We keep a fleet of camera drones and place them with fire brigades and site-security firms. The aircraft stay ours and we pay for every repair. We need a new four-rotor drone, 300 a year.

1. Payload: 0.8 kg, carried underneath. Our payloads clamp to two parallel 8 mm rods at 60 mm centres and take 12 V, up to 2 A, from a six-pole M8 socket. They need clear room 190 mm high and 140 mm wide when the aircraft stands on the ground.
2. Flight: 40 minutes on one battery without payload, drawing about 460 W in hover. Our vehicles carry 22.2 V six-cell lithium chargers.
3. It flies with the payload in wind of force 6, and at 3,000 m above sea level.
4. Motor-to-motor diagonal 690 mm, the class for which our pilots and vehicle platforms are set up.
5. No more than 5 kg with battery, without payload.
6. With the payload off but battery and propellers on, it packs into a box 500 x 400 x 400 mm inside. Setting it up takes no tools.
7. Air from -20 to +55 °C, with rain showers and dew.
8. Control and picture out to 5 km. It must notice obstacles ahead.
9. The battery is changed in the field without tools.
10. After a crash, our workshop replaces a damaged corner, motor included, within an hour, with hand tools and no soldering.
11. It withstands touching down at 1 m/s on concrete with the payload on.
12. Price: about €5,000 with battery, without payload.
13. The maker should have ordinary machining, sheet, tube and composite work in house, and moulders, foundries, printing bureaus, finishers and circuit assemblers within reach.

---

**What the rotors must lift**

I budget 2.8 kg for the aircraft and 1.6 kg for the battery: 4.4 kg, or 5.2 kg (51 N) with payload. A 690 mm diagonal puts neighbouring motors 488 mm apart. Rotors of 440 mm leave 48 mm between tips.

I estimate 27 N per rotor at 6,000 rpm, to be tested. At 3,900 rpm that gives 4 x 27 x (3,900/6,000)² = 45.6 N against 43.2 N of weight, so it hovers there.

| Each motor | Needs | Has |
|---|---|---|
| Hover, no payload | 0.23 N m | 0.3 N m rated |
| Hover with payload | 0.26 N m | 0.3 N m rated |
| Full thrust | 0.55 N m | 0.55 N m peak, at 22 A |

Four motors at 22 A take 88 A; the pack gives 100 A peak and its plug is rated at 90 A. The drive is direct.

**Getting 690 mm into a 500 mm box**

| Choice | Alternative | Why it loses |
|---|---|---|
| Arms fold down on level pins | Fixed arms, propellers off | 488 + 53 mm pod = 541 mm |
| | Arms swing level along the body | Pins on one side are 301.5 mm apart; two arms need 2 x 213 mm, and a leg stands between |
| 440 mm rotors | 470 mm | 235 mm radius; the canopy is 230 mm from the shaft |
| | 380 mm | About 16 % more hover power |
| Battery on top | Battery under the belly | Payload height falls from 219 to 171 mm |
| 7075 sheet and tube | Carbon, same sizes | Saves about 230 g of 510 g, or 3 minutes of flight; it costs more, how much is still to be priced |
| Vacuum-formed canopy | Injection-moulded | A large mould spread over 300 a year |

Folded, the pods hang 42 mm above the floor beside the legs. The blades fold back along the arms.

**A joint that thrust closes**

The pin lies 6.5 mm below the arm's axis. Full thrust gives 27 N x 186.5 mm = 5.0 N m, which presses together stop faces about 17 mm above the pin with some 300 N.

A sleeve works as a union nut. Its M27 x 1.5 thread engages the root block and its cone draws the arm home. Four turns free it, then it slides back. A side latch would clamp on one side only and leave the joint open to rain. Tight bushes give 0.8 N m of drag against about 0.6 N m of arm weight, so the arm stays where it is left.

The 20 x 1 mm tube sees 27 N x 140 mm / 270 mm³ = 14 MPa. Stiffness sets its size: I estimate a first mode of 130 Hz, above the rotors' 100 revolutions a second, to be tested. Yet two blades pulse twice a turn, in hover 2 x 3,900/60 = 130 times a second, and could shake an arm until it cracks and the aircraft falls. So the arm as drawn misses steady hover. Before release the tube's wall must be thinned, for which 14 MPa leaves room, until a tap test shows a mode near 105 Hz: midway between these pulses and the 100 x √(51/80) = 80 turns a second of loaded hover at 3,000 m. Only start-up and short bursts of full thrust then come near it. If the tube alone flexed, its stiffness would have to fall to (105/130)² = 0.65 of today's, a wall of about 0.6 mm; the hinge and frame flex too, so the test must set it, and the socket's spigot must grow with the bore.

**Leads across the hinge**

Supply, signal and antenna leads pass above the pin through nylon liners. They coil in the tube for 19 mm of slack, of which folding takes 14. Supply and signal are soldered in the pod, and every lead plugs in at the body.

**Frame, battery and canopy**

Two 1.5 mm plates stand 28 mm apart, with arm blocks, leg brackets and posts between them. Most of the electronics lie between the plates, and the battery above. The canopy has slanted facets at its corners, because a square corner would stand 214 mm from the shaft, inside the 220 mm blade radius. Four captive thumb screws hold it.

**Touching down at 1 m/s**

Each leg absorbs half of ½ x 5.2 kg x (1 m/s)², or 1.3 J. The skid flexes 2.5 mm, then its tee meets the floor. Ignoring that flex and the ground's friction, the 14 x 1 mm strut springs to about 1,010 N. Bending at the bracket's mouth is 1,010 N x 45 mm / 124 mm³ = 370 MPa, plus 24 MPa direct, of the 500 MPa that 7075 bears. 6061 would bend.

**Cooling without letting rain in**

Air enters and leaves through screened slots under the belly, driven by a 30 mm fan. About 19 W of loss over an estimated 2.7 W/K warms the inside by 7 K.

**Radio and sight**

Each pod cover has a plastic fin with an antenna inside, below the metal arm. Two cameras 100 mm apart sit on a bar across the front of the payload rods.

**Pieces at 300 a year**

| Pieces | Material | Process and what it asks |
|---|---|---|
| Frame plates | 7075 sheet | Laser-cut; flat |
| Arm tubes, struts, skids, rails | 7075 tube | Sawn; cross holes only |
| Root blocks, tube sockets | 7075 | Turned, then milled |
| Lock sleeves, motor bases and bells, posts, masts, guides | 6061 | Turned; round, with windows milled in the bells |
| Motor mounts, leg brackets, vision bar | 6061 | Milled |
| Motor shafts | 303 stainless | Turned, seats ground |
| Hub plates and spacers, canopy lugs | 7075 plate | Laser-cut, drilled in jigs; lug slots milled |
| Rail hangers; battery tray | 6061; 5052 | Laser-cut; tray bent |
| Canopy, belly cover | ASA sheet | Vacuum-formed; sloping walls |
| Pod covers | ASA | Injection-moulded; even walls, draft |
| Blades, tee halves | PA6-GF30 | Injection-moulded; draft |
| Skid caps | EPDM | Compression-moulded |
| Lamp lenses; seals and pads | Acrylic; foam | Turned; die-cut |
| Circuit boards | FR4 | Assembled, varnished |

Bought: battery, stators, magnet rings, bearings, cameras, radio, satellite receiver, vision computer, fan, connectors, fuses and screws. I make the motor's base, bell and shaft so that one clip frees the shaft for a bearing change.

**Build and repair**

Each arm is built and wired on the bench, from root block to pod. Arms, boards and leg brackets go on the lower plate. The deck closes the frame; belly cover, rails, legs, propellers, battery and canopy follow.

An arm is held by eight M3 screws and its plugs. To reach them, the canopy, battery, rails, belly cover and deck must come off. That is the price of a closed body.

**Against the brief**

| Target | Verdict |
|---|---|
| 0.8 kg, rods, 12 V | Met: 8 mm rods at 60 mm; 3 A supply for 2 A, six-pole M8 socket; at full thrust 0.8 kg x 108 N / 5.2 kg = 17 N bends the rods to 17 N x 169 mm / 4 / 69 mm³ = 10 MPa of 500 |
| Payload room | Met: 219 mm under the hangers, 166 mm between struts at that height |
| 40 min at 460 W | Missed as drawn: hover may shake an arm until it cracks, until its tube is thinned. Energy to be tested: 460 W x 0.67 h = 308 Wh of 355 Wh, but at 4.7 kg about 508 W and 340 Wh, so the weight must be settled first; about 31 min with payload, less in the cold |
| 22.2 V chargers | Met: six cells |
| Force 6 | Missed as drawn, until the arm's tube is thinned: with payload the blades pulse about 2 x 100 x √(53/108) = 140 times a second, 8 % above the arm's estimated mode, and gusts sweep them through it. Then to be tested: about 14 N of drag, 15° of tilt |
| 3,000 m | To be tested: about 80 N of thrust for 51 N |
| 690 mm diagonal | Met |
| 5 kg | Not shown: 4.4 kg is a budget; the aluminium may bring 4.7 kg, and cells for 80 °C more, to be weighed. All pieces must be added up before release, and the aluminium ones lightened if the sum passes about 4.8 kg, above which 40 minutes would take more than the pack's 355 Wh |
| Box, no tools | Met: about 445 x 325 x 361 mm |
| -20 to +55 °C | Missed at the top: above 47 °C a full flight with payload brings the pack to its 60 °C limit, past which it can catch fire: it warms by about 10 K without payload and 10 x 40/31 = 13 K with it. Before release the pack needs cells that bear 80 °C, as 55 + 13 = 68 °C before any sun; whether they hold 355 Wh in the same size must be checked, and they may be heavier. The bottom is open: their maker must state the current and energy they give at -20 °C |
| Rain and dew | To be tested |
| 5 km, obstacles | To be tested |
| Battery change | Met: thumb screws, straps, one plug; blades that reach over the canopy's corners are turned aside first |
| Corner in an hour | No soldering: met. Time: to be tested |
| 1 m/s touchdown | To be tested: the strut holds by calculation if the skid can slide outward, with little to spare; a stone under a skid's end is worse. Friction above tan 11.3° = 0.2 stops the slide, and rubber on concrete has more; the load then runs straight up the strut, and what it does to bracket, screws and plates must be worked out, as must the stone |
| €5,000 | Not costed: parts and labour must be priced at 300 a year before release |
| Maker's trades | Met: machining, sheet and tube work in house; mouldings, finishes and circuit boards from nearby |

Other trade-offs:
- Each arm outlet has a plug-in 30 A fuse on the power board, above the 22 A peak; with the pack's fuse alone, a chafed lead could burn before it blows. The four stand under a window in the deck, so a blown one is changed without soldering once canopy and battery are off.
- The vision computer hangs on one of the two 5 V supplies. If that one fails, obstacles go unnoticed; this stays open until it is worked out whether either supply can carry it.
- The canopy takes no taller battery.
- Folded blades are held only by friction, so each aircraft comes with shaped foam for its box, cut from sheet, that keeps them along the arms.

Two changes called for above are not in the model yet: it still has the 1 mm arm tube wall and the 60 °C pack. The foam for the box is still to be drawn.

design.py (build123d, millimetres) builds the pieces and their assembly, and ends with product, the parts list, where each made piece names the folder of its shop programs. Its other words: bodies: what moves as one, the first standing still; joins: how the copies of a body hold; joints: a tree, each at 0 in the pose drawn; stops: copies that meet at the end of a range; cables: drawn only; order: each copy with the way it comes from, and how far; show: about six seconds of the product at work; yearly: how many are made in a year; spec: the ratings, loads, sizes and flows of such a product; drives: what moves each axis; tools: tool points with their payload; balances: it walks, flies, swims or balances. Part 1 of 3:

FILE: design.py
import functools
import math

from build123d import *


# Industrial X quadcopter. The nose points to -y. Arms are numbered as the flight controller does:
# 1 front right and 2 rear left turn anticlockwise from above, 3 front left and 4 rear right clockwise.

# ---------------------------------------------------------------- layout
MOTOR_XY = 244
ARM_Z = 260
ARM_SWEEP = 30
ARM_NAMES = ("front right", "rear left", "front left", "rear right")
ARM_SIDES = ((-1, -1), (1, 1), (1, -1), (-1, 1))
SPIN = (1, 1, -1, -1)
PROP_ANGLES = (133, 151, 54, 39.5)
ROOT_REACH = 201.5  # motor axis to the face of the root block

# ---------------------------------------------------------------- threads and holes
PITCH = {2.5: 0.45, 3: 0.5, 4: 0.7}
CLEAR = {2.5: 2.9, 3: 3.4, 4: 4.5}
TAP_DEPTH = 7.5
TAP_RUN_OUT = 1.5
DRILL_POINT = 0.3  # height of a 118 degree point, in diameters
EDGE = 0.5

# ---------------------------------------------------------------- centre frame
PLATE_T = 1.5
FRAME_GAP = 28
FLOOR_Z = ARM_Z - FRAME_GAP / 2  # top of the lower plate
KEEL_Z = FLOOR_Z - PLATE_T
ROOF_Z = ARM_Z + FRAME_GAP / 2
DECK_Z = ROOF_Z + PLATE_T  # top of the upper plate
BODY_X, BODY_Y = 72, 165  # half sizes
PLATE_R = 4
LOWER_INSET, LOWER_END_INSET = 7, 13
POST_D = 7
TRAY_POST, END_POST = (26, 38), (26, 141)
DECK_WINDOWS = ((0, 77, 44, 20), (0, -77, 44, 20))  # x, y, width, length
AIR_WINDOW = (55, 54, 16, 72)  # four of them let the cooling air round the battery
HATCH, TRAY_WINDOW = (0, 0, 56, 66), (0, 0, 38, 60)  # the flight controller lifts out through the hatch under the tray
FLOOR_WINDOWS = ((0, 0, 30, 76), (0, -74, 56, 30), (0, -118, 26, 38), (-44, 92, 28, 32), (46, 33, 24, 34), (-46, 33, 24, 34), (44, -26, 26, 22), (-44, -26, 26, 22))
WINDOW_R = 5
LEAD_HOLE_D = 8

# ---------------------------------------------------------------- canopy and belly cover
SHELL_T, BELLY_T = 1.5, 1.6  # walls after forming
GASKET_T, GASKET_W, GASKET_SQUEEZE = 3, 5, 1
RIM_Z = DECK_Z + GASKET_T - GASKET_SQUEEZE
SKIRT_Z, SKIRT_DRAFT = 284, 4
LEDGE_SLOPE, LEDGE_END_SLOPE = 39, 30
HUMP_X, HUMP_Y, HUMP_Z = 56, 156, 297  # half sizes of the hump where it leaves the ledge
HUMP_LEAN, HUMP_END_LEAN = 26, 8
FACET_X, FACET_TURN, FACET_LEAN = 34, 30, 19  # the facets at the hump's corners let the blade tips pass
RIDGE_Z, ROOF_SLOPE = 362, 26
HUMP_R, LEDGE_R, VALLEY_R = 11, 4, 3
LUG_T, LUG_Y, LUG_X0, LUG_X1, LUG_HEEL, LUG_CREST, LUG_SCREW_X = 8, 104, 40, 66.5, 11, 57, 62.5
LUG_FOOT_X, SEALING_T, SEALING_SQUEEZE = (43.5, 50), 1.2, 0.3
LUG_SLOT_W, LUG_SLOT_L, LUG_SLOT_DEPTH = 5, 14, 4.5  # the tip of a loosened thumb screw leaves along this slot as the canopy lifts
LUG_TAP_DEPTH, LUG_RUN_OUT = 5.5, 2.1
THUMB_THREAD, THUMB_L, THUMB_WAIST_D, THUMB_WAIST_L, THUMB_HEAD_D, THUMB_HEAD_H = 4, 12, 3, 7.5, 10, 4.5  # a washer on its waist keeps it in the canopy
GUIDE_X, GUIDE_D, GUIDE_H, GUIDE_TIP_D, GUIDE_TIP_H, GUIDE_PLAY = 17, 9, 20, 3, 6, 0.4  # two pointed posts set the canopy fore and aft
BELLY_INSET, BELLY_GAP, BELLY_R = 1, 3.2, 4
BELLY_DRAFT, BELLY_END_DRAFT, BELLY_CORNER_DRAFT = 5, 16, 7
RIM_GAP, RIM_SEAL_T = 1.4, 2  # a sponge edge seal closes the belly cover's rim and notches
BELLY_Z, BELLY_TOP = KEEL_Z - BELLY_GAP - BELLY_T, ROOF_Z - RIM_GAP
DIMPLE_D0, DIMPLE_D1 = 13, 9
BELLY_PLAY, THROAT_DROP = 0.8, 0.3  # a leg bracket's throat begins to curve down where it passes the wall
FLOOR_SEAL_T, FLOOR_SEAL_W = 4.5, 4.5  # foam round each opening in the belly cover's floor
LAMP_W, LAMP_H, LAMP_L = 36, 12, 10
INTAKE_AT, EXHAUSTS = (43, 92), ((-43, 92), (0, -70))  # screened slots in the belly's floor, out of the rain
LOUVRES, LOUVRE_PITCH, LOUVRE_W, LOUVRE_L, SCREEN_W, SCREEN_T = 4, 6.5, 4, 24, 30, 0.3
INTAKE_FAN_SIZE, INTAKE_FAN_HOLES, INTAKE_D, INTAKE_SEAL_W, INTAKE_SEAL_BORE = (30, 30, 10), (24, 24), 27, 40, 32  # standard 30 mm fan

# ---------------------------------------------------------------- arm hinge, from the root block's face outward
ROOT_L, ROOT_W, ROOT_BAR, ROOT_BORE, ROOT_BORE_END = 34, 25, 36, 14.5, 5
ROOT_SCREW_X, ROOT_SCREW_Y = (-15, -29), 8
LOCK_THREAD, LOCK_PITCH = 27, 1.5  # on the root block, greased; the sleeve is a union nut that draws the socket onto its stop face and pin
LOCK_CORE = LOCK_THREAD - 1.082 * LOCK_PITCH
JOINT_D, COLLAR_END, SEAT_ANGLE = 24.9, 24, 30  # the sleeve bears on a cone behind the socket's collar
PIN_X, PIN_Z, PIN_D, PIN_L = 15, -6.5, 4, 14
KNUCKLE_R, TONGUE_RUN_OUT, EAR_FLAT, EAR_CUTTER_D = 4.5, 25, 2, 6
FORK_FLOOR, TONGUE_FLOOR, STOP_Z = 9.8, 20.5, 8.5  # the stop faces lie above the cable way, so that they nip no lead
TONGUE_W, FORK_GAP, FORK_W = 8, 8.2, 14.2
WAY_D, WAY_Z = 8, 3  # cable way above the pin
LINER_BORE, LINER_FLANGE, LINER_LIP, LINER_GRIP = 6.8, 9.5, 0.8, 0.1  # a nylon liner with a rounded mouth in each half
BUSH_D, BUSH_PRESS, BUSH_GRIP = 5.5, 0.03, 0.02
HEAD_END, SPIGOT_D, SPIGOT_L, SPIGOT_BORE_START = 31, 17.8, 30, 40.5
SLEEVE_D, SLEEVE_START, SLEEVE_MOUTH_D, SLEEVE_THREAD, SLEEVE_TAIL_D, SLEEVE_END = 30, 0.5, 27.2, (4, 11.5), 20.3, 30
SEAL_X, SEAL_BORE, SEAL_CORD, SEAL_GROOVE_D, SEAL_GROOVE_W = 2.25, 24, 1.5, 24.8, 2.5  # the O-ring lies in the thread's relief
SLEEVE_TRAVEL = 24
ARM_FOLD = 85
TUBE_D, TUBE_WALL = 20, 1
DOWEL_D, DOWEL_PRESS, KEY_HOLE_D, CLOCK_X, CLOCK_PIN_L = 3, 0.01, 3.1, 36, 6  # a dowel clocks the tube to the hinge while the bond cures
ARM_LEADS = {"red": (2.8, 1.45, 0.5), "black": (2.8, -1.45, 0.5), "white": (1.6, 0, 2.3), "grey": (1.2, 0, -1.6)}  # supply, signal, coaxial: diameter, y and z in the bundle
GLAND_L, GLAND_FLANGE, GLAND_LIP, GLAND_GRIP = 3, 17.5, 1.5, 0.4  # a slit grommet at each end of the arm
GLAND_SPREAD, GLAND_SQUEEZE = 1.4, 0.15  # it grips each lead in a tight hole of its own
SLACK_R, SLACK_PITCH, SLACK_TURNS = 5, 44, 2  # the leads coil in the tube for 19 mm of slack, of which folding takes 14

# ---------------------------------------------------------------- motor pod, from the point where arm and motor axes cross
POD_TOP, POD_BOTTOM, POD_RING_Z = 13, -13, 5
POD_RING_D, POD_D, POD_BORE, POD_DECK = 53, 49, 45, 3
POD_LAND_Y, POD_LAND_Z, POD_CORNER_R, ESC_TAP_DEPTH = 14, -7.5, 3.5, 5
POD_WAY_END = -17.5
NECK_D, NECK_END, NECK_START, NECK_BLEND = 24, -56, -34, 5.5
TUBE_END, KEY_X = -25, -30
TUBE_L = ROOT_REACH - HEAD_END + TUBE_END
CLAMP_W, CLAMP_L, CLAMP_BOTTOM, CLAMP_Z, CLAMP_BLEND = 10, 10, -19.5, -16, 3.5
SLIT_W, SLIT_SAW_D = 1.2, 40
NECK_SLIT_AT = (-50, -25.5)  # centre of the slitting saw
PHASE_X, PHASE_D, PHASE_LEAD_D, PHASE_SPREAD = 15, 7.5, 2.6, 1.8  # a rubber plug seals each lead by itself
ESC_D, ESC_SCREW_Y, ESC_NOTCH, BOARD_T, HEAT_PAD_T = 44, 17, 4, 1.6, 0.5
COAX_R, COAX_LOOP_X = 5, -15.5  # the antenna lead loops round the minus lead on its way to the controller's notch
ESC_Z = POD_LAND_Z - HEAT_PAD_T - BOARD_T
ESC_LAMP_X, ESC_SUPPLY, ESC_SIGNAL, ESC_PHASES = -1.5, (-16.7, 3.5), (-14.5, 10), [(17.5, 8.5 * k) for k in (-1, 0, 1)]
COVER_BOTTOM, COVER_FLOOR_D, COVER_T, COVER_R = -26, 42, 1.4, 2.2
STANDOFF_L = ESC_Z - COVER_BOTTOM - COVER_T
FIN_X, FIN_LEAN, FIN_L = 13, 12, 78  # where its axis leaves the cover's floor
FIN_ROOT, FIN_TIP, FIN_BLEND = (11.5, 28), (8.5, 25), 0.8
DRAIN_D, DRAIN_Y = 2, 7
LENS_D, LENS_FLANGE, LENS_FLANGE_T, LENS_L = 6, 10, 1, 5
ANTENNA_W, ANTENNA_L, ANTENNA_T = 20, 70, 1

# ---------------------------------------------------------------- outrunner motor
MOTOR_D, MOTOR_CIRCLE = 46, 25  # standard face: four M3 on a 25 mm circle
BASE_PILOT_D, BASE_PILOT_Z, BASE_D, BASE_TOP, BASE_SHOULDER_D, BASE_BORE = 16, 11, 45, 18, 19, 11.4
BEARING_BORE, BEARING_D, BEARING_W = 5, 13, 4
STATOR_D, STATOR_BORE, STATOR_Z, STATOR_H, SLOTS, COIL_END = 40, 16, 22, 10, 18, 2
TOWER_TOP = 33
RING_BORE, RING_Z, RING_TOP, MAGNETS, MAGNET_T, MAGNET_W = 44, 19, 36, 24, 1.6, 4.4
BELL_SPIGOT_Z, BELL_RECESS_D, BELL_UNDER, BELL_TOP, BELL_CHAMFER, BOSS_D, BOSS_TOP = 34, 41, 36.5, 39, 1.5, 18, 44
VENTS, VENT_R0, VENT_R1, VENT_SPOKE, VENT_CORNER = 6, 11, 19, 4, 2
SHAFT_END, SHAFT_COLLAR_D, SHAFT_PRESS = 8.5, 7.4, 0.03
WAVE_D, WAVE_GAP, WAVE_PRESS = 6.7, 1.1, 0.25  # a four-turn wave washer, 1.8 high when free, under the shaft's collar preloads the bearings the way the thrust pulls
SHIM_T, CLIP_D, CLIP_T, CLIP_GROOVE_W = 0.3, 3.2, 0.6, 0.7
LEAD_BUSH_L = BASE_TOP - POD_TOP + POD_DECK
SLIP, GLUE_GAP = 0.03, 0.06
SEAT_D, JOURNAL_D = BEARING_D - 0.015, BEARING_BORE - 0.01

# ---------------------------------------------------------------- propeller
HUB_PILOT_D, HUB_SCREW_X = 4, 6  # standard face: 4 mm pilot and two M3, 12 apart
HUB_T, HUB_W, HUB_BULGE_D, HUB_BLEND = 2, 14, 18, 6
PIVOT_X, PIVOT_D, PIVOT_PLAY = 18, 4, 0.2
WASHER_T, EYE_T, EYE_L = 0.8, 4.4, 9.5
PIVOT_SHIM_T = 0.5  # keeps the pivot's shoulder short of its nut, so that the nut sets the blade's friction
HUB_GAP = EYE_T + 2 * WASHER_T
BLADE_Z = BOSS_TOP + HUB_T + HUB_GAP / 2
HUB_TOP = BOSS_TOP + 2 * HUB_T + HUB_GAP
BLADE_FOLD = 100
SPACER_R = 2
SPACER_L = 2 * (PIVOT_X - SPACER_R * (1 / math.sin(math.radians(BLADE_FOLD)) - 1) - HUB_W / 2 / math.sin(math.radians(BLADE_FOLD))
                + (HUB_W / 2 - SPACER_R) / math.tan(math.radians(BLADE_FOLD)))
BLADE_ROWS = (  # 440 across, 140 pitch: radius, leading edge y and z, trailing edge y and z, thickness, edge land, camber
    (PIVOT_X + EYE_L, HUB_W / 2, 0, -HUB_W / 2, 0, EYE_T, EYE_T, 0),
    (32, 8.5, 1.3, -10, -1.3, 4.3, 3.4, 0.2),
    (38, 10.3, 3.6, -16.5, -4.2, 4.1, 1.9, 0.7),
    (45, 11.8, 5.9, -23, -7.5, 4, 1.1, 1.3),
    (54, 12.8, 7, -26, -8.8, 3.8, 0.9, 1.4),
    (65, 13.3, 6.5, -25.5, -8, 3.6, 0.9, 1.4),
    (80, 13.5, 5.2, -23.5, -6.3, 3.4, 0.9, 1.3),
    (100, 13.5, 3.9, -21, -4.4, 3, 0.9, 1.1),
    (125, 12.8, 2.7, -17.8, -3.1, 2.7, 0.9, 1),
    (150, 11.8, 1.8, -14.7, -2.2, 2.3, 0.9, 0.8),
    (175, 10.5, 1.2, -11.6, -1.6, 2, 0.9, 0.6),
    (200, 9.2, 0.8, -8.5, -1.1, 1.7, 0.9, 0.5),
    (220, 8, 0.5, -6, -0.9, 1.5, 0.9, 0.4))
CHORD_STATIONS = (0, 0.04, 0.14, 0.3, 0.5, 0.75, 1)

# ---------------------------------------------------------------- landing gear, from the skid's axis up the strut
SKID_X, SKID_D, SKID_L = 132, 10, 304
CAP_D, CAP_L, CAP_DEPTH, CAP_GRIP, CAP_END_R, CAP_MOUTH_R = 19, 28, 22, 0.3, 7, 4
SKID_Z = CAP_D / 2
LEG_SPLAY, STRUT_D, STRUT_START, STRUT_END = 11.3, 14, 6.5, 263
BRACKET_W, BRACKET_MOUTH, BRACKET_LUG, BRACKET_X, BRACKET_R = 20, 231, 14, 44, 3.5
BRACKET_SCREW_X = (50, 60)
STRUT_SEAT_D, STRUT_PIN_Z = 14.15, 243  # the strut is bonded and pinned in its bracket
TEE_WALL, TEE_L, TEE_H, TEE_GAP, TEE_WEB, TEE_SCREW, TEE_EAR_R, TEE_DRAFT = 2, 36, 34, 0.3, 3, (13, 11), 4.5, 4
TEE_BLEND = 0.6
TEE_PEG_D, TEE_PEG_L, PEG_HOLE_D, STRUT_PEG_Z = 2.8, 1.5, 3, 20  # pegs in each half key the skid and the strut

# ---------------------------------------------------------------- payload rails and vision bar
RAIL_X, RAIL_Z, RAIL_D, RAIL_FRONT, RAIL_L = 30, 229, 8, -191, 280
HANGER_T, HANGER_W, HANGER_BORE, HANGER_SCREW_X, HANGER_Y = 6, 20, 12, 6.5, (-106, 63)
GROMMET_D, GROMMET_LIP, GROMMET_GRIP = 14, 2, 0.2
COLLAR_D, COLLAR_L = 18, 9  # a collar outside each hanger keeps the rail from sliding
BAR_T, BAR_H, BAR_SAG, BAR_RISE, BAR_BLEND = 10, 12, 3, 2, 3.5
RAIL_SEAT, RAIL_SEAT_D = 8, 8.2
EYE_X, BARREL_D, BARREL_L = 50, 17, 22
CAMERA_D, CAMERA_L, CAMERA_SEAT = 12, 16, 3
CAMERA_LEAD_D, CAMERA_KEY = 4, -3.3  # the boss round its lead is off centre and sets each camera level
PANE_D, PANE_T, PANE_SEAT = 14, 1.2, 2
BAR_Y = RAIL_FRONT + RAIL_SEAT  # its back

# ---------------------------------------------------------------- battery and electronics, all
BATTERY_W, BATTERY_L, BATTERY_H, BATTERY_R = 76, 192, 48, 5
TRAY_T, TRAY_BEND_R, TRAY_LIP, TRAY_TAB_W, TRAY_RELIEF = 1.2, 1.2, 13, 44, 3
PAD_T, PAD_HOLE_D, STOP_PAD_T, STOP_PAD_H = 4, 8, 3, 7
BATTERY_Z = DECK_Z + TRAY_T + PAD_T
STRAP_Y, STRAP_W, STRAP_T = 56, 20, 1.2
PUCK_Y, PUCK_D, PUCK_H, PUCK_FOOT, PUCK_COUNTERBORE = 124, 36, 12, 2, 6.5
MAST_L, MAST_SPAN, MAST_LEAD_AT = 50, 22, (14, PUCK_Y)  # two masts fix the compass's heading
SPACER_H, DAMPER_H = 8, 8
POWER_Z, FC_Z = FLOOR_Z + SPACER_H, FLOOR_Z + DAMPER_H
POWER_X, POWER_FRONT, POWER_REAR, POWER_NECK_X, POWER_NOSE = 43, -94, -46, 17, -150
POWER_HOLES = ((38, -76), (-38, -76), (12, -145), (-12, -145), (24, -51), (-24, -51))
INLET_Y, INLET_SIZE, INLET_PINS, BATTERY_PLUG_H = -134, (21, 10.5, 20), 10.9, 18  # XT90
OUTLETS = ((-26, POWER_FRONT), (36, POWER_REAR), (26, POWER_FRONT), (-36, POWER_REAR))
OUTLET_SIZE, ARM_PLUG_L, OUTLET_PINS = (10, 13, 5), 9, 5  # XT30
FC_W, FC_L, FC_HOLE, BOARD_R = 50, 60, (21, 26), 3
FC_SOCKETS = {"motor 1": (-11, -25), "motor 3": (11, -25), "motor 2": (11, 25), "motor 4": (-11, 25), "power": (-20, -11),
              "lamp": (20, -12), "receiver": (20, 10), "radio": (-20, 11), "vision": (0, 25)}
POWER_SOCKETS = {"controller": (-12, -51), "radio": (12, -51), "payload": (38, -66), "fan": (1.5, -51), "button": (0, -145.5)}
FUSES = [(x, -77) for x in (-10.5, -3.5, 3.5, 10.5)]  # under the deck's front window, in reach once the battery is off
FUSE_HOLDER_SIZE, FUSE_SIZE, FUSE_BLADE, FUSE_BLADE_Y = (6.8, 16, 8), (3.6, 10.9, 8.8), (0.8, 2.8, 7.5), 4  # mini blade fuse
SOCKET_H, FAN_W, FAN_H = 6, 17, 4
VISION_Y, VISION_SIZE, VISION_HOLES = 64, (40, 36, 11), (32, 28)
RADIO_Y, RADIO_SIZE, RADIO_HOLES = 106, (38, 38, 10), (30.5, 30.5)  # standard 30.5 mm board pattern
SENSOR_Y, SENSOR_SIZE, SENSOR_HOLES, SENSOR_EYE_X, SENSOR_EYE_D = 141, (40, 16, 10), (34, 0), 6, 7
PAYLOAD_AT, CAMERA_SOCKET_AT, PAYLOAD_D, PAYLOAD_BODY_D = (54, -84), (-54, -84), 8, 11  # M8 circular sockets
SOCKET_DROP, SOCKET_MOUTH_D, SOCKET_MOUTH_L, ELBOW_H, ELBOW_L, ELBOW_D = KEEL_Z - BELLY_Z + 2, 6, 3, 14, 12, 7
BUTTON_AT, BUTTON_THREAD, BUTTON_PITCH, BUTTON_BEZEL_D, BUTTON_L = (-52, -54), 12, 0.75, 14, 16  # under the belly, 70 below the blades

X, Y, Z = Vector(1, 0, 0), Vector(0, 1, 0), Vector(0, 0, 1)
LOW = (Align.CENTER, Align.CENTER, Align.MIN)
HIGH = (Align.CENTER, Align.CENTER, Align.MAX)


# ================================================================ places
def sin(angle):
    return math.sin(math.radians(angle))


def cos(angle):
    return math.cos(math.radians(angle))


def tan(angle):
    return math.tan(math.radians(angle))


def corners(x, y):
    return [(sx * x, sy * y) for sx, sy in ARM_SIDES]


def spot(place, x=0, y=0, z=0):
    return tuple((place * Pos(x, y, z)).position)


def way(place, x=0, y=0, z=0):
    return tuple((Vector(spot(place, x, y, z)) - place.position).normalized())


ARM_ANGLES = [math.degrees(math.atan2(sy * sin(ARM_SWEEP), sx * cos(ARM_SWEEP))) for sx, sy in ARM_SIDES]
PODS = [Pos(x, y, ARM_Z) * Rot(0, 0, a) for (x, y), a in zip(corners(MOTOR_XY, MOTOR_XY), ARM_ANGLES)]
ROOTS = [pod * Pos(-ROOT_REACH, 0, 0) for pod in PODS]
ROTORS = [Pos(x, y, ARM_Z) * Rot(0, 0, a) for (x, y), a in zip(corners(MOTOR_XY, MOTOR_XY), PROP_ANGLES)]
PIVOTS = [rotor * Rot(0, 0, a) * Pos(PIVOT_X, 0, 0) for rotor in ROTORS for a in (0, 180)]
SIDES = [Rot(0, 0, 0), Rot(0, 0, 180)]
LEG = Pos(SKID_X, 0, SKID_Z) * Rot(0, -LEG_SPLAY, 0)
LEGS = [side * LEG for side in SIDES]
TEES = [leg * Rot(0, 0, a) * Plane.YZ.location for leg in LEGS for a in (0, 180)]
FIN = Pos(FIN_X, 0, COVER_BOTTOM) * Rot(0, FIN_LEAN, 0)
BAR = Pos(0, BAR_Y, RAIL_Z + BAR_RISE) * Rot(90, 0, 0)
OUTLET_PLACES = [Pos(x, y, POWER_Z + BOARD_T) * Rot(0, 0, 0 if y == POWER_REAR else 180) for x, y in OUTLETS]
FLIP = Rot(180, 0, 0)

ROOT_HOLES = [spot(root, x, y)[:2] for root in ROOTS for x in ROOT_SCREW_X for y in (-ROOT_SCREW_Y, ROOT_SCREW_Y)]
BRACKET_HOLES = [(side * x, 0) for side in (1, -1) for x in BRACKET_SCREW_X]
POSTS = corners(*TRAY_POST) + corners(*END_POST)
HANGERS = [(side * RAIL_X, y) for side in (1, -1) for y in HANGER_Y]
HANGER_HOLES = [(x + side * HANGER_SCREW_X, y) for x, y in HANGERS for side in (1, -1)]
LUGS = [side * Pos(0, y, 0) for side in SIDES for y in (LUG_Y, -LUG_Y)]
LUG_HOLES = [spot(lug, x)[:2] for lug in LUGS for x in LUG_FOOT_X]
MOTOR_HOLES = corners(MOTOR_CIRCLE / 2 * cos(45), MOTOR_CIRCLE / 2 * sin(45))
ESC_HOLES = [(0, ESC_SCREW_Y), (0, -ESC_SCREW_Y)]
UNIT_HOLES = [*[(x / 2, VISION_Y + y / 2) for x, y in corners(*VISION_HOLES)], *[(x / 2, RADIO_Y + y / 2) for x, y in corners(*RADIO_HOLES)],
              (SENSOR_HOLES[0] / 2, SENSOR_Y), (-SENSOR_HOLES[0] / 2, SENSOR_Y), *[(INTAKE_AT[0] + x / 2, INTAKE_AT[1] + y / 2) for x, y in corners(*INTAKE_FAN_HOLES)]]
MASTS = [(0, PUCK_Y + side * MAST_SPAN / 2) for side in (1, -1)]
GUIDE_Y = round(HUMP_Y + (HUMP_Z - DECK_Z - GUIDE_H) * tan(HUMP_END_LEAN) - SHELL_T / cos(HUMP_END_LEAN) - GUIDE_PLAY - GUIDE_D / 2, 1)
GUIDES = [(-GUIDE_X, GUIDE_Y), (GUIDE_X, -GUIDE_Y)]
M8_SOCKETS = (PAYLOAD_AT, CAMERA_SOCKET_AT)
PHASE_LEADS = [(PHASE_SPREAD * cos(120 * k), PHASE_SPREAD * sin(120 * k)) for k in (-1, 0, 1)]
SENSOR_EYES = [(SENSOR_EYE_X, SENSOR_Y), (-SENSOR_EYE_X, SENSOR_Y)]
STRAP_SLOTS = corners(BATTERY_W / 2 + STRAP_T / 2, STRAP_Y)
SKIRT_IN = (SKIRT_Z - RIM_Z) * tan(SKIRT_DRAFT)


def ledge_z(x):
    """Height of the inside of the canopy's side ledge."""
    return SKIRT_Z + (BODY_X - SKIRT_IN - x) * tan(LEDGE_SLOPE) - SHELL_T / cos(LEDGE_SLOPE)


SEALING_GAP = SEALING_T - SEALING_SQUEEZE
CANOPY_SEAT = Pos(LUG_SCREW_X, 0, ledge_z(LUG_SCREW_X)) * Rot(0, LEDGE_SLOPE, 0)
LUG_SEAT = CANOPY_SEAT * Pos(0, 0, -SEALING_GAP)
LUG_FLOOR = LUG_SEAT * Pos(0, 0, -LUG_SLOT_DEPTH)


# ================================================================ shared features
def half_section(points, axis=Axis.Z):
    """Half section of a round piece from (diameter, place along the axis) pairs."""
    flat = [(d / 2, 0, h) if axis == Axis.Z else (h, 0, d / 2) for d, h in points]
    return Face(Wire.make_polygon(flat))


@functools.cache
def tapped(size, depth=TAP_DEPTH, run_out=TAP_RUN_OUT):
    """A blind tapped hole down from z = 0, with its run-out and drill point."""
    core, floor = size - PITCH[size], -depth - run_out
    return Solid.revolve(half_section([(0, 0), (size, 0), (size, -depth), (core, -depth), (core, floor), (0, floor - DRILL_POINT * core)]), 360, Axis.Z)


def drilled(points, d):
    """Through holes along z, as a list of cutting tools."""
    return [Solid.make_cylinder(d / 2, 1000, Plane((x, y, -500))) for x, y in points]


def corner_point(inset):
    """A point on the corner face of the body's plan, which is square to the arm."""
    return Vector(*spot(ROOTS[1], -inset)[:2])


def body_plan(inset=0.0, end_inset=None):
    """Plan of the centre body: a rectangle with its corners cut square to the arms."""
    x, y, c = BODY_X - inset, BODY_Y - (end_inset or inset), corner_point(inset)
    side, end = (x, c.Y - (x - c.X) / tan(ARM_SWEEP)), (c.X - (y - c.Y) * tan(ARM_SWEEP), y)
    half = [(end[0], -end[1]), (side[0], -side[1]), side, end]
    with BuildSketch() as plan:
        Polygon(*half, *[(-u, -v) for u, v in half], align=None)
        fillet(plan.vertices(), PLATE_R)
    return plan.sketch


def leaning(point, turn, slope):
    """A plane through point whose outward normal is turned from +x by turn, and raised by slope."""
    return Plane(point, z_dir=(cos(turn) * cos(slope), sin(turn) * cos(slope), sin(slope)))


def faceted(planes, inset, radius, bottom, top):
    """The solid inside planes and their mirror images in x and y, with its edges rounded."""
    with BuildPart() as body:
        with Locations((0, 0, bottom)):
            Box(4 * BODY_X, 4 * BODY_Y, top - bottom, align=LOW)
        for plane in planes:
            o, n = plane.origin - plane.z_dir * inset, plane.z_dir
            for sx in (1, -1) if abs(n.X) > 1e-6 else (1,):
                for sy in (1, -1) if abs(n.Y) > 1e-6 else (1,):
                    split(bisect_by=Plane((sx * o.X, sy * o.Y, o.Z), z_dir=(sx * n.X, sy * n.Y, n.Z)), keep=Keep.BOTTOM)
        fillet([e for e in body.edges() if e.center().Z > bottom + 0.1 and e.center().Z < top - 0.1], radius - inset)
    return body.part


# ================================================================ canopy and belly cover
@functools.cache
def canopy_form(inset):
    """The canopy as a solid: a gabled hump on a sloping ledge. inset 0 is its skin, SHELL_T its inside."""
    corner, bottom = corner_point(SKIRT_IN), RIM_Z - 12 - inset
    edges = [((BODY_X - SKIRT_IN, 0, SKIRT_Z), 0, LEDGE_SLOPE), ((0, BODY_Y - SKIRT_IN, SKIRT_Z), 90, LEDGE_END_SLOPE),
             ((corner.X, corner.Y, SKIRT_Z), ARM_SWEEP, LEDGE_END_SLOPE)]
    ledge = [leaning(p, turn, slope) for p, turn, rise in edges for slope in (SKIRT_DRAFT, 90 - rise)]
    hump = [leaning((HUMP_X, 0, HUMP_Z), 0, HUMP_LEAN), leaning((0, HUMP_Y, HUMP_Z), 90, HUMP_END_LEAN),
            leaning((FACET_X, HUMP_Y, HUMP_Z), FACET_TURN, FACET_LEAN), leaning((0, 0, RIDGE_Z), 0, 90 - ROOF_SLOPE)]
    with BuildPart() as form:
        add(faceted(ledge, inset, LEDGE_R, bottom, HUMP_Z + 8))
        add(faceted(hump, inset, HUMP_R, SKIRT_Z - 1, RIDGE_Z + 8))
        fillet(form.edges(Select.NEW), VALLEY_R + inset)
    return form.part


def make_canopy():
    with BuildPart() as canopy:
        add(canopy_form(0))
        add(canopy_form(SHELL_T), mode=Mode.SUBTRACT)
        split(bisect_by=Plane.XY.offset(RIM_Z))
        with Locations(*[lug * CANOPY_SEAT for lug in LUGS]):
            Cylinder(CLEAR[THUMB_THREAD] / 2, 6 * SHELL_T, mode=Mode.SUBTRACT)
    return canopy.part


def make_canopy_gasket():
    with BuildPart() as gasket:
        with BuildSketch():
            add(body_plan())
            add(body_plan(GASKET_W), mode=Mode.SUBTRACT)
        extrude(amount=GASKET_T)
    return gasket.part


def lug_outline():
    face = [(x, ledge_z(x) - SEALING_GAP / cos(LEDGE_SLOPE)) for x in (LUG_X1, LUG_CREST)]
    with BuildSketch() as outline:
        Polygon((LUG_X0, DECK_Z), (LUG_X1, DECK_Z), *face, (LUG_X0, DECK_Z + LUG_HEEL), align=None)
        fillet(outline.vertices().filter_by(lambda v: v.Y > DECK_Z + 1), 1.5)
    return outline.sketch


def make_canopy_lug():
    with BuildPart() as lug:
        extrude(Plane.XZ * lug_outline(), LUG_T / 2, both=True)
        with BuildSketch(Plane(LUG_FLOOR)):
            SlotCenterPoint((-LUG_SLOT_L / 2, 0), (0, 0), LUG_SLOT_W)
        extrude(amount=2 * LUG_SLOT_DEPTH, mode=Mode.SUBTRACT)
        with Locations(LUG_FLOOR):
            add(tapped(THUMB_THREAD, LUG_TAP_DEPTH, LUG_RUN_OUT), mode=Mode.SUBTRACT)
        with Locations(*[Pos(x, 0, DECK_Z) * FLIP for x in LUG_FOOT_X]):
            add(tapped(3), mode=Mode.SUBTRACT)
    return lug.part


GUIDE_PROFILE = [(GUIDE_D, GUIDE_H), (GUIDE_TIP_D, GUIDE_H + GUIDE_TIP_H)]


def make_canopy_guide():
    with BuildPart() as guide:
        revolve(half_section([(0, 0), (GUIDE_D - 2 * EDGE, 0), (GUIDE_D, EDGE), *GUIDE_PROFILE, (0, GUIDE_H + GUIDE_TIP_H)]), Axis.Z)
        with Locations(FLIP):
            add(tapped(3), mode=Mode.SUBTRACT)
    return guide.part


@functools.cache
def belly_form(inset, top=BELLY_TOP):
    """The belly cover as a solid, with a dimple up to the lower plate under each post."""
    floor, corner = BELLY_Z + inset, corner_point(BELLY_INSET)
    walls = [leaning((BODY_X - BELLY_INSET, 0, ROOF_Z), 0, -BELLY_DRAFT), leaning((0, BODY_Y - BELLY_INSET, ROOF_Z), 90, -BELLY_END_DRAFT),
             leaning((corner.X, corner.Y, ROOF_Z), ARM_SWEEP, -BELLY_CORNER_DRAFT), leaning((0, 0, BELLY_Z), 0, -90)]
    with BuildPart() as form:
        add(faceted(walls, inset, BELLY_R, BELLY_Z - 5, top))
        with Locations(*[(x, y, floor) for x, y in POSTS]):
            Cone(DIMPLE_D0 / 2 + inset / 2, DIMPLE_D1 / 2 + inset / 2, BELLY_GAP, align=LOW, mode=Mode.SUBTRACT)
    return form.part


def belly_notches(gap=RIM_GAP):
    """Place, width and floor height of each notch in the belly cover's wall; x points out through the wall."""
    wall = BELLY_INSET + 2
    return [*[(root * Pos(-2 * wall, 0, -ARM_Z), ROOT_W + 2 * gap, FLOOR_Z - gap) for root in ROOTS],
            *[(side * Pos(BODY_X - wall, 0, 0), BRACKET_W + 2 * gap, FLOOR_Z - gap - THROAT_DROP) for side in SIDES],
            (Pos(0, wall - BODY_Y, 0) * Rot(0, 0, -90), LAMP_W + 2 * gap, ROOF_Z - LAMP_H - gap)]


def notch_cutters(gap):
    return [place * Pos(-10, -width / 2, floor) * Solid.make_box(20, width, 2 * FRAME_GAP) for place, width, floor in belly_notches(gap)]


def belly_windows():
    with BuildSketch() as windows:
        with Locations(*HANGERS):
            RectangleRounded(HANGER_W + 4 * BELLY_PLAY, HANGER_T + 4 * BELLY_PLAY, 2.5)
        with Locations(*SENSOR_EYES):
            Circle(SENSOR_EYE_D / 2 + BELLY_PLAY)
        with Locations(*M8_SOCKETS):
            Circle(PAYLOAD_BODY_D / 2 + BELLY_PLAY)
        with Locations(BUTTON_AT):
            Circle(BUTTON_BEZEL_D / 2 + BELLY_PLAY)
    return windows.sketch


def belly_louvres():
    with BuildSketch() as louvres:
        with Locations(INTAKE_AT, *EXHAUSTS):
            with GridLocations(0, LOUVRE_PITCH, 1, LOUVRES):
                SlotOverall(LOUVRE_L, LOUVRE_W)
    return louvres.sketch


def make_belly_cover():
    with BuildPart() as cover:
        add(belly_form(0))
        add(belly_form(BELLY_T, ROOF_Z + 1), mode=Mode.SUBTRACT)
        add(notch_cutters(RIM_GAP), mode=Mode.SUBTRACT)
        for openings in (belly_windows(), belly_louvres()):
            extrude(Plane.XY.offset(KEEL_Z) * openings, -2 * BELLY_GAP, mode=Mode.SUBTRACT)
        add(drilled(POSTS, CLEAR[3]), mode=Mode.SUBTRACT)
    return cover.part


def make_rim_seal():
    """The sponge of the edge seal; the channel by which it is bonded on is left off"""
    with BuildPart() as band:
        with Locations((0, 0, BELLY_TOP)):
            Box(4 * BODY_X, 4 * BODY_Y, 2 * RIM_SEAL_T, align=LOW)
        add(notch_cutters(RIM_GAP))
    with BuildPart() as seal:
        add(belly_form(0, BELLY_TOP + RIM_SEAL_T))
        add(belly_form(BELLY_T, ROOF_Z + 1), mode=Mode.SUBTRACT)
        add(band.part, mode=Mode.INTERSECT)
        add(notch_cutters(RIM_GAP - RIM_SEAL_T), mode=Mode.SUBTRACT)
    return seal.part


def make_hanger_seal():
    with BuildPart() as seal:
        with BuildSketch():
            RectangleRounded(HANGER_W + 2 * FLOOR_SEAL_W, HANGER_T + 2 * FLOOR_SEAL_W, 3)
            RectangleRounded(HANGER_W, HANGER_T, EDGE, mode=Mode.SUBTRACT)
        extrude(amount=FLOOR_SEAL_T)
    return seal.part


def make_sensor_seal():
    with BuildPart() as seal:
        with BuildSketch():
            RectangleRounded(2 * (SENSOR_EYE_X + FLOOR_SEAL_W) + SENSOR_EYE_D, SENSOR_EYE_D + 2 * FLOOR_SEAL_W, 6)
            with Locations((SENSOR_EYE_X, 0), (-SENSOR_EYE_X, 0)):
                Circle(SENSOR_EYE_D / 2, mode=Mode.SUBTRACT)
        extrude(amount=FLOOR_SEAL_T)
    return seal.part


def make_intake_seal():
    with BuildPart() as seal:
        with BuildSketch():
            RectangleRounded(INTAKE_SEAL_W, INTAKE_SEAL_W, 4)
            RectangleRounded(INTAKE_SEAL_BORE, INTAKE_SEAL_BORE, 2, mode=Mode.SUBTRACT)
        extrude(amount=FLOOR_SEAL_T)
    return seal.part


# ================================================================ centre frame
UPPER_HOLES = {CLEAR[3]: ROOT_HOLES + BRACKET_HOLES + POSTS + LUG_HOLES + MASTS + GUIDES, LEAD_HOLE_D: [MAST_LEAD_AT]}
LOWER_HOLES = {CLEAR[3]: ROOT_HOLES + BRACKET_HOLES + POSTS + HANGER_HOLES, CLEAR[2.5]: [*POWER_HOLES, *corners(*FC_HOLE), *UNIT_HOLES],
               INTAKE_D: [INTAKE_AT], PAYLOAD_D + 0.3: M8_SOCKETS, BUTTON_THREAD + 0.3: [BUTTON_AT], SENSOR_EYE_D + 0.5: SENSOR_EYES}


def upper_plate_outline():
    with BuildSketch() as outline:
        add(body_plan())
        for x, y, width, length in (HATCH, *DECK_WINDOWS):
            with Locations((x, y)):
                RectangleRounded(width, length, WINDOW_R, mode=Mode.SUBTRACT)
        with Locations(*corners(*AIR_WINDOW[:2])):
            RectangleRounded(*AIR_WINDOW[2:], WINDOW_R, mode=Mode.SUBTRACT)
        with Locations(*STRAP_SLOTS):
            RectangleRounded(5, STRAP_W + 4, 2, mode=Mode.SUBTRACT)
        with Locations((0, INLET_Y)):
            RectangleRounded(INLET_SIZE[0] + 3, INLET_SIZE[1] + 3, 2, mode=Mode.SUBTRACT)
    return outline.sketch


def lower_plate_outline():
    with BuildSketch() as outline:
        add(body_plan(LOWER_INSET, LOWER_END_INSET))
        for x, y, width, length in FLOOR_WINDOWS:
            with Locations((x, y)):
                RectangleRounded(width, length, WINDOW_R, mode=Mode.SUBTRACT)
    return outline.sketch


def make_upper_plate():
    with BuildPart() as plate:
        extrude(upper_plate_outline(), PLATE_T)
        for d, points in UPPER_HOLES.items():
            add(drilled(points, d), mode=Mode.SUBTRACT)
    return plate.part


def make_lower_plate():
    with BuildPart() as plate:
        extrude(lower_plate_outline(), PLATE_T)
        for d, points in LOWER_HOLES.items():
            add(drilled(points, d), mode=Mode.SUBTRACT)
    return plate.part


def post(length):
    with BuildPart() as rod:
        Cylinder(POST_D / 2, length, align=LOW)
        chamfer(rod.edges().filter_by(GeomType.CIRCLE), EDGE)
        with Locations(FLIP, Pos(0, 0, length)):
            add(tapped(3), mode=Mode.SUBTRACT)
    return rod.part


def make_frame_post():
    return post(FRAME_GAP)


def make_receiver_mast():
    return post(MAST_L)


def tray_floor():
    with BuildSketch() as floor:
        RectangleRounded(BATTERY_W - 2 * TRAY_RELIEF, BATTERY_L - 2 * TRAY_RELIEF, 4)
        for x, y, width, length in (TRAY_WINDOW, *DECK_WINDOWS):
            with Locations((x, y)):
                RectangleRounded(width, length, WINDOW_R, mode=Mode.SUBTRACT)
    return floor.sketch


TRAY_STOPS = [(turn, half + STOP_PAD_T) for turn, half in ((0, BATTERY_W / 2), (90, BATTERY_L / 2), (180, BATTERY_W / 2), (270, BATTERY_L / 2))]


def make_battery_tray():
    with BuildPart() as tray:
        extrude(tray_floor(), TRAY_T)
        for turn, inside in TRAY_STOPS:
            start, bend, top = inside - STOP_PAD_T - TRAY_RELIEF, inside - TRAY_BEND_R, TRAY_T + TRAY_BEND_R
            with BuildSketch(Plane(Rot(0, 0, turn) * Plane.XZ.location)):
                with BuildLine():
                    Polyline((bend, TRAY_T), (start, TRAY_T), (start, 0), (bend, 0))
                    RadiusArc((bend, 0), (inside + TRAY_T, top), -top)
                    Polyline((inside + TRAY_T, top), (inside + TRAY_T, TRAY_LIP), (inside, TRAY_LIP), (inside, top))
                    RadiusArc((inside, top), (bend, TRAY_T), TRAY_BEND_R)
                make_face()
            extrude(amount=TRAY_TAB_W / 2, both=True)
        add(drilled(corners(*TRAY_POST), CLEAR[3]), mode=Mode.SUBTRACT)
    return tray.part


def make_battery_pad():
    with BuildPart() as pad:
        extrude(tray_floor(), PAD_T)
        add(drilled(corners(*TRAY_POST), PAD_HOLE_D), mode=Mode.SUBTRACT)
    return pad.part


# ================================================================ arm hinge
def land_drop(run):
    """Depth under the pin, at run from it along the arm, of the flat that lies on the fork's floor when the arm is folded."""
    return (PIN_X - FORK_FLOOR + run * cos(ARM_FOLD)) / sin(ARM_FOLD)


# Undersides of the knuckles, from the pin, with the knuckle's tip toward +x
EAR_UNDERSIDE = [(0, -KNUCKLE_R), (-EAR_FLAT, -KNUCKLE_R)]
LAND_START = (KNUCKLE_R / cos(TONGUE_RUN_OUT) - land_drop(0)) / (1 / tan(ARM_FOLD) - tan(TONGUE_RUN_OUT))
TONGUE_UNDERSIDE = [(KNUCKLE_R * sin(TONGUE_RUN_OUT), -KNUCKLE_R * cos(TONGUE_RUN_OUT)), *[(-run, -land_drop(run)) for run in (LAND_START, COLLAR_END - PIN_X)]]


def knuckle_waste(side):
    """What is cut from the side of a knuckle to round it about the pin; side 1 for the fork, -1 for the tongue."""
    far, drop = 2 * KNUCKLE_R, 3 * KNUCKLE_R
    under = [(side * x, z) for x, z in (EAR_UNDERSIDE if side > 0 else TONGUE_UNDERSIDE)]
    with BuildSketch(Plane.XZ.shift_origin((PIN_X, 0, PIN_Z))) as waste:
        with BuildLine():
            ThreePointArc((0, KNUCKLE_R), (side * KNUCKLE_R, 0), under[0])
            Polyline(*under, (under[-1][0], -drop), (side * far, -drop), (side * far, KNUCKLE_R + 1), (0, KNUCKLE_R + 1), (0, KNUCKLE_R))
        make_face()
        if side > 0:
            with Locations((-EAR_FLAT, -KNUCKLE_R - EAR_CUTTER_D / 2)):
                Circle(EAR_CUTTER_D / 2)
    return waste.sketch


LOCK_START, LOCK_END = SEAL_X + SEAL_GROOVE_W / 2, FORK_FLOOR
ROOT_PROFILE = [(ROOT_BAR, -ROOT_L), (ROOT_BAR, -1), (ROOT_BAR - 2, 0), (LOCK_THREAD, 0), (LOCK_THREAD, LOCK_END - 1), (JOINT_D, LOCK_END), (JOINT_D, TONGUE_FLOOR)]


def make_root_block():
    with BuildPart() as block:
        revolve(half_section([*ROOT_PROFILE, (0, TONGUE_FLOOR), (0, ROOT_BORE_END), (ROOT_BORE, ROOT_BORE_END), (ROOT_BORE, EDGE - ROOT_L),
                         (ROOT_BORE + 2 * EDGE, -ROOT_L)], Axis.X), Axis.X)
        with BuildSketch(Plane.YZ.offset(SEAL_X)):  # O-ring groove
            Circle(JOINT_D)
            Circle(SEAL_GROOVE_D / 2, mode=Mode.SUBTRACT)
        extrude(amount=SEAL_GROOVE_W / 2, both=True, mode=Mode.SUBTRACT)
        with BuildSketch(Plane.YZ):  # four flats
            Circle(ROOT_BAR)
            Rectangle(ROOT_W, FRAME_GAP, mode=Mode.SUBTRACT)
        extrude(amount=-ROOT_L, mode=Mode.SUBTRACT)
        for floor, top in ((PIN_X, JOINT_D), (FORK_FLOOR, STOP_Z)):  # stop face and fork
            with BuildSketch(Plane.YZ.offset(floor)):
                with Locations((0, top)):
                    Rectangle(2 * JOINT_D, 2 * JOINT_D, align=(Align.CENTER, Align.MAX))
                with Locations(*[(side * (FORK_W + FORK_GAP) / 4, PIN_Z + KNUCKLE_R) for side in (1, -1)]):
                    Rectangle((FORK_W - FORK_GAP) / 2, JOINT_D, align=(Align.CENTER, Align.MAX), mode=Mode.SUBTRACT)
            extrude(amount=PIN_X, mode=Mode.SUBTRACT)
        extrude(knuckle_waste(1), JOINT_D, both=True, mode=Mode.SUBTRACT)
        with Locations(Pos(PIN_X, 0, PIN_Z) * Rot(90, 0, 0)):
            Cylinder(PIN_D / 2, JOINT_D, mode=Mode.SUBTRACT)
        with Locations(Pos(0, 0, WAY_Z) * Rot(0, 90, 0)):
            Cylinder(WAY_D / 2, JOINT_D, align=LOW, mode=Mode.SUBTRACT)
        with Locations(*[turn * Pos(x, y, FRAME_GAP / 2) for turn in (Rot(), FLIP) for x in ROOT_SCREW_X for y in (ROOT_SCREW_Y, -ROOT_SCREW_Y)]):
            add(tapped(3), mode=Mode.SUBTRACT)
    return block.part


SOCKET_START, SOCKET_END = 2 * PIN_X - TONGUE_FLOOR, HEAD_END + SPIGOT_L


def on_cone(d):
    """The point of that diameter on the cone where the sleeve bears on the socket."""
    return d, COLLAR_END + (JOINT_D - d) / 2 / tan(SEAT_ANGLE)


SOCKET_PROFILE = [(JOINT_D, SOCKET_START), on_cone(JOINT_D), on_cone(TUBE_D), (TUBE_D, HEAD_END), (SPIGOT_D, HEAD_END), (SPIGOT_D, SOCKET_END - EDGE), (SPIGOT_D - 2 * EDGE, SOCKET_END)]
CLOCK_TOP = TUBE_D / 2 - 0.1  # the dowel ends just under the tube's skin
CLOCK_HOLE, CLOCK_DEPTH = Pos(CLOCK_X, 0, -SPIGOT_D / 2) * FLIP, CLOCK_PIN_L - CLOCK_TOP + SPIGOT_D / 2


def make_tube_socket():
    with BuildPart() as socket:
        revolve(half_section([(0, SOCKET_START), *SOCKET_PROFILE, (ROOT_BORE, SOCKET_END), (ROOT_BORE, SPIGOT_BORE_START), (0, SPIGOT_BORE_START)], Axis.X), Axis.X)
        for floor, top in ((PIN_X, JOINT_D), (TONGUE_FLOOR, STOP_Z)):  # stop face and tongue
            with BuildSketch(Plane.YZ.offset(floor)):
                with Locations((0, top)):
                    Rectangle(2 * JOINT_D, 2 * JOINT_D, align=(Align.CENTER, Align.MAX))
                with Locations((0, PIN_Z + KNUCKLE_R)):
                    Rectangle(TONGUE_W, JOINT_D, align=(Align.CENTER, Align.MAX), mode=Mode.SUBTRACT)
            extrude(amount=-PIN_X, mode=Mode.SUBTRACT)
        extrude(knuckle_waste(-1), JOINT_D, both=True, mode=Mode.SUBTRACT)
        with Locations(Pos(PIN_X, 0, PIN_Z) * Rot(90, 0, 0)):
            Cylinder(BUSH_D / 2, JOINT_D, mode=Mode.SUBTRACT)
        with Locations(Pos(0, 0, WAY_Z) * Rot(0, 90, 0)):
            Cylinder(WAY_D / 2, SPIGOT_BORE_START + 1, align=LOW, mode=Mode.SUBTRACT)
        with Locations(CLOCK_HOLE):
            Cylinder(DOWEL_D / 2, CLOCK_DEPTH, align=HIGH, mode=Mode.SUBTRACT)
            with Locations((0, 0, -CLOCK_DEPTH)):
                Cone(0, DOWEL_D / 2, DRILL_POINT * DOWEL_D, align=HIGH, mode=Mode.SUBTRACT)
    return socket.part


SLEEVE_PROFILE = [(SLEEVE_D - 2 * EDGE, SLEEVE_START), (SLEEVE_D, SLEEVE_START + EDGE), (SLEEVE_D, SLEEVE_END - 1.5), (SLEEVE_D - 3, SLEEVE_END)]
SLEEVE_MOUTH = [(SLEEVE_MOUTH_D + 0.6, SLEEVE_START), (SLEEVE_MOUTH_D, SLEEVE_START + EDGE), (SLEEVE_MOUTH_D, SLEEVE_THREAD[0])]
SLEEVE_SEAT = [on_cone(LOCK_CORE), on_cone(SLEEVE_TAIL_D)]


def make_lock_sleeve():
    threaded = [(LOCK_THREAD, SLEEVE_THREAD[0]), (LOCK_THREAD, SLEEVE_THREAD[1]), (LOCK_CORE, SLEEVE_THREAD[1])]
    with BuildPart() as sleeve:
        revolve(half_section([*SLEEVE_PROFILE, (SLEEVE_TAIL_D, SLEEVE_END), *reversed([*SLEEVE_MOUTH, *threaded, *SLEEVE_SEAT])], Axis.X), Axis.X)
    return sleeve.part


def tube(d, length):
    with BuildPart() as stock:
        with BuildSketch():
            Circle(d / 2)
            Circle(d / 2 - TUBE_WALL, mode=Mode.SUBTRACT)
        extrude(amount=length)
    return stock.part


KEY_HOLES = [Pos(0, 0, TUBE_L + KEY_X - TUBE_END) * Rot(0, -90, 0), Pos(0, 0, CLOCK_X - HEAD_END) * Rot(0, 90, 0)]


def make_arm_tube():
    with BuildPart() as arm:
        add(tube(TUBE_D, TUBE_L))
        with Locations(*KEY_HOLES):  # key screw and dowel set the motor upright, with either end of the tube inboard
            Cylinder(KEY_HOLE_D / 2, TUBE_D, align=LOW, mode=Mode.SUBTRACT)
    return arm.part


# ================================================================ motor pod
def pod_plan(d):
    with BuildSketch() as plan:
        Circle(d / 2)
        Rectangle(-NECK_END, NECK_D, align=(Align.MAX, Align.CENTER))
        fillet(plan.vertices().filter_by(lambda v: NECK_START < v.X < 0), NECK_BLEND)
    return plan.sketch

def neck_section():
    with BuildSketch() as neck:
        Circle(NECK_D / 2)
        Rectangle(CLAMP_W, -CLAMP_BOTTOM, align=(Align.CENTER, Align.MAX))
        fillet(neck.vertices().filter_by(lambda v: CLAMP_BOTTOM + 1 < v.Y < -1), CLAMP_BLEND)
        fillet(neck.vertices().group_by(Axis.Y)[0], 1)
    return neck.sketch


def pod_pocket():
    """The room between the two lands on which the speed controller lies."""
    with BuildSketch() as pocket:
        Circle(POD_BORE / 2 - EDGE)
        Rectangle(POD_D, 2 * POD_LAND_Y, mode=Mode.INTERSECT)
        fillet(pocket.vertices().filter_by(lambda v: abs(v.Y) > 1), POD_CORNER_R)
    return pocket.sketch


def make_motor_mount():
    with BuildPart() as mount:
        extrude(Plane.XY.offset(POD_RING_Z) * pod_plan(POD_RING_D), POD_TOP - POD_RING_Z)
        extrude(Plane.XY.offset(POD_BOTTOM) * pod_plan(POD_D), POD_RING_Z - POD_BOTTOM)
        split(bisect_by=Plane.YZ.offset(NECK_START))
        extrude(Plane.YZ.offset(NECK_START) * neck_section(), NECK_END - NECK_START)
        with Locations((NECK_END + CLAMP_L, 0, POD_BOTTOM)):  # the clamp's lug stands at the neck's mouth only
            Box(NECK_START - NECK_END, NECK_D, NECK_D, align=(Align.MIN, Align.CENTER, Align.MAX), mode=Mode.SUBTRACT)
        with BuildSketch(Plane.XY.offset(POD_BOTTOM)):
            Circle(POD_BORE / 2)
        extrude(amount=POD_LAND_Z - POD_BOTTOM, mode=Mode.SUBTRACT)
        extrude(Plane.XY.offset(POD_LAND_Z) * pod_pocket(), POD_TOP - POD_DECK - POD_LAND_Z, mode=Mode.SUBTRACT)
        bore = TUBE_D + SLIP
        revolve(half_section([(0, NECK_END), (bore + 2 * EDGE, NECK_END), (bore, NECK_END + EDGE), (bore, TUBE_END), (ROOT_BORE, TUBE_END), (ROOT_BORE, POD_WAY_END),
                              (0, POD_WAY_END)], Axis.X), Axis.X, mode=Mode.SUBTRACT)
        add(drilled([(0, 0)], BASE_PILOT_D) + drilled(MOTOR_HOLES, CLEAR[3]) + drilled([(PHASE_X, 0)], PHASE_D), mode=Mode.SUBTRACT)
        with Locations(*[Pos(x, y, POD_LAND_Z) * FLIP for x, y in ESC_HOLES]):
            add(tapped(2.5, ESC_TAP_DEPTH), mode=Mode.SUBTRACT)
        with Locations((KEY_X, 0, 0)):
            Cylinder(3 / 2, POD_TOP, align=LOW, mode=Mode.SUBTRACT)
        with Locations(Pos(NECK_END + CLAMP_L / 2, 0, CLAMP_Z) * Rot(-90, 0, 0)):
            Cylinder(3 / 2, CLAMP_W, mode=Mode.SUBTRACT)
            Cylinder(CLEAR[3] / 2, CLAMP_W / 2, align=LOW, mode=Mode.SUBTRACT)
        with Locations(Pos(NECK_SLIT_AT[0], 0, NECK_SLIT_AT[1]) * Rot(90, 0, 0)):
            Cylinder(SLIT_SAW_D / 2, SLIT_W, mode=Mode.SUBTRACT)
    return mount.part


POD_ON_FIN = FIN.inverse()  # the cover is drawn along its fin, the way it leaves the mould


def cover_form(inset):
    """The pod cover as a solid: a cone with the antenna fin on its outer side."""
    height, rise = POD_BOTTOM - COVER_BOTTOM, 8
    flare = (POD_D - COVER_FLOOR_D) / 2 / height
    with BuildPart() as form:
        with Locations(POD_ON_FIN * Pos(0, 0, COVER_BOTTOM + inset)):
            Cone(COVER_FLOOR_D / 2 - inset + inset * flare, POD_D / 2 - inset + inset * flare, height, align=LOW)
        fillet(form.edges().filter_by(GeomType.CIRCLE).sort_by(SortBy.RADIUS)[0], COVER_R - inset)
        for z in (inset - FIN_L, rise):
            thick, wide = (root + (root - tip) * z / FIN_L - 2 * inset for root, tip in zip(FIN_ROOT, FIN_TIP))
            with BuildSketch(Plane.XY.offset(z)):
                SlotOverall(wide, thick, rotation=90)
        loft(ruled=True)
        fillet(form.edges(Select.NEW), FIN_BLEND + inset)
        fillet(form.edges().group_by(Axis.Z)[0], COVER_R - inset)
        split(bisect_by=Plane(POD_ON_FIN * Pos(0, 0, POD_BOTTOM + inset)), keep=Keep.BOTTOM)
    return form.part


def cover_pins():
    """Cored holes: two for the screws, one for the lamp lens, and the drain."""
    floor = [(spot(POD_ON_FIN, x, y, COVER_BOTTOM + COVER_T / 2), d) for x, y, d in (*[(x, y, CLEAR[3]) for x, y in ESC_HOLES], (ESC_LAMP_X, 0, LENS_D + 0.7))]
    return [Solid.make_cylinder(d / 2, 6, Plane((x, y, z - 3))) for (x, y, z), d in [*floor, ((0, DRAIN_Y, -FIN_L), DRAIN_D)]]


def make_pod_cover():
    with BuildPart() as cover:
        add(cover_form(0))
        add([cover_form(COVER_T), *cover_pins()], mode=Mode.SUBTRACT)
    return cover.part


def make_lamp_lens():
    with BuildPart() as lens:
        revolve(half_section([(0, 0), (LENS_FLANGE, 0), (LENS_FLANGE, LENS_FLANGE_T), (LENS_D, LENS_FLANGE_T), (LENS_D, LENS_L - 1), (LENS_D - 2, LENS_L), (0, LENS_L)]), Axis.Z)
    return lens.part


# ================================================================ motor
BASE_PROFILE = [(BASE_PILOT_D - SLIP - 2 * EDGE, BASE_PILOT_Z), (BASE_PILOT_D - SLIP, BASE_PILOT_Z + EDGE), (BASE_PILOT_D - SLIP, POD_TOP), (BASE_D, POD_TOP),
                (BASE_D, BASE_TOP - EDGE), (BASE_D - 2 * EDGE, BASE_TOP), (BASE_SHOULDER_D, BASE_TOP), (BASE_SHOULDER_D, STATOR_Z),
                (STATOR_BORE - GLUE_GAP, STATOR_Z), (STATOR_BORE - GLUE_GAP, TOWER_TOP - EDGE), (STATOR_BORE - GLUE_GAP - 2 * EDGE, TOWER_TOP)]
BEARING_Z = (BASE_PILOT_Z, TOWER_TOP - BEARING_W)
SEAT_LEAD = 0.3


def make_motor_base():
    lower, upper = BEARING_Z[0] + BEARING_W, BEARING_Z[1]
    with BuildPart() as base:
        revolve(half_section([*BASE_PROFILE, (BEARING_D + 2 * SEAT_LEAD, TOWER_TOP), (SEAT_D, TOWER_TOP - SEAT_LEAD), (SEAT_D, upper), (BASE_BORE, upper), (BASE_BORE, lower),
                         (SEAT_D, lower), (SEAT_D, BASE_PILOT_Z + SEAT_LEAD), (BEARING_D + 2 * SEAT_LEAD, BASE_PILOT_Z)]), Axis.Z)
        add(drilled(MOTOR_HOLES, 3) + drilled([(PHASE_X, 0)], PHASE_D), mode=Mode.SUBTRACT)
    return base.part


BELL_PROFILE = [(RING_BORE - GLUE_GAP - 2 * SEAT_LEAD, BELL_SPIGOT_Z), (RING_BORE - GLUE_GAP, BELL_SPIGOT_Z + SEAT_LEAD), (RING_BORE - GLUE_GAP, RING_TOP), (MOTOR_D, RING_TOP),
                (MOTOR_D, BELL_TOP - BELL_CHAMFER), (MOTOR_D - 2 * BELL_CHAMFER, BELL_TOP), (BOSS_D, BELL_TOP), (BOSS_D, BOSS_TOP - EDGE), (BOSS_D - 2 * EDGE, BOSS_TOP)]
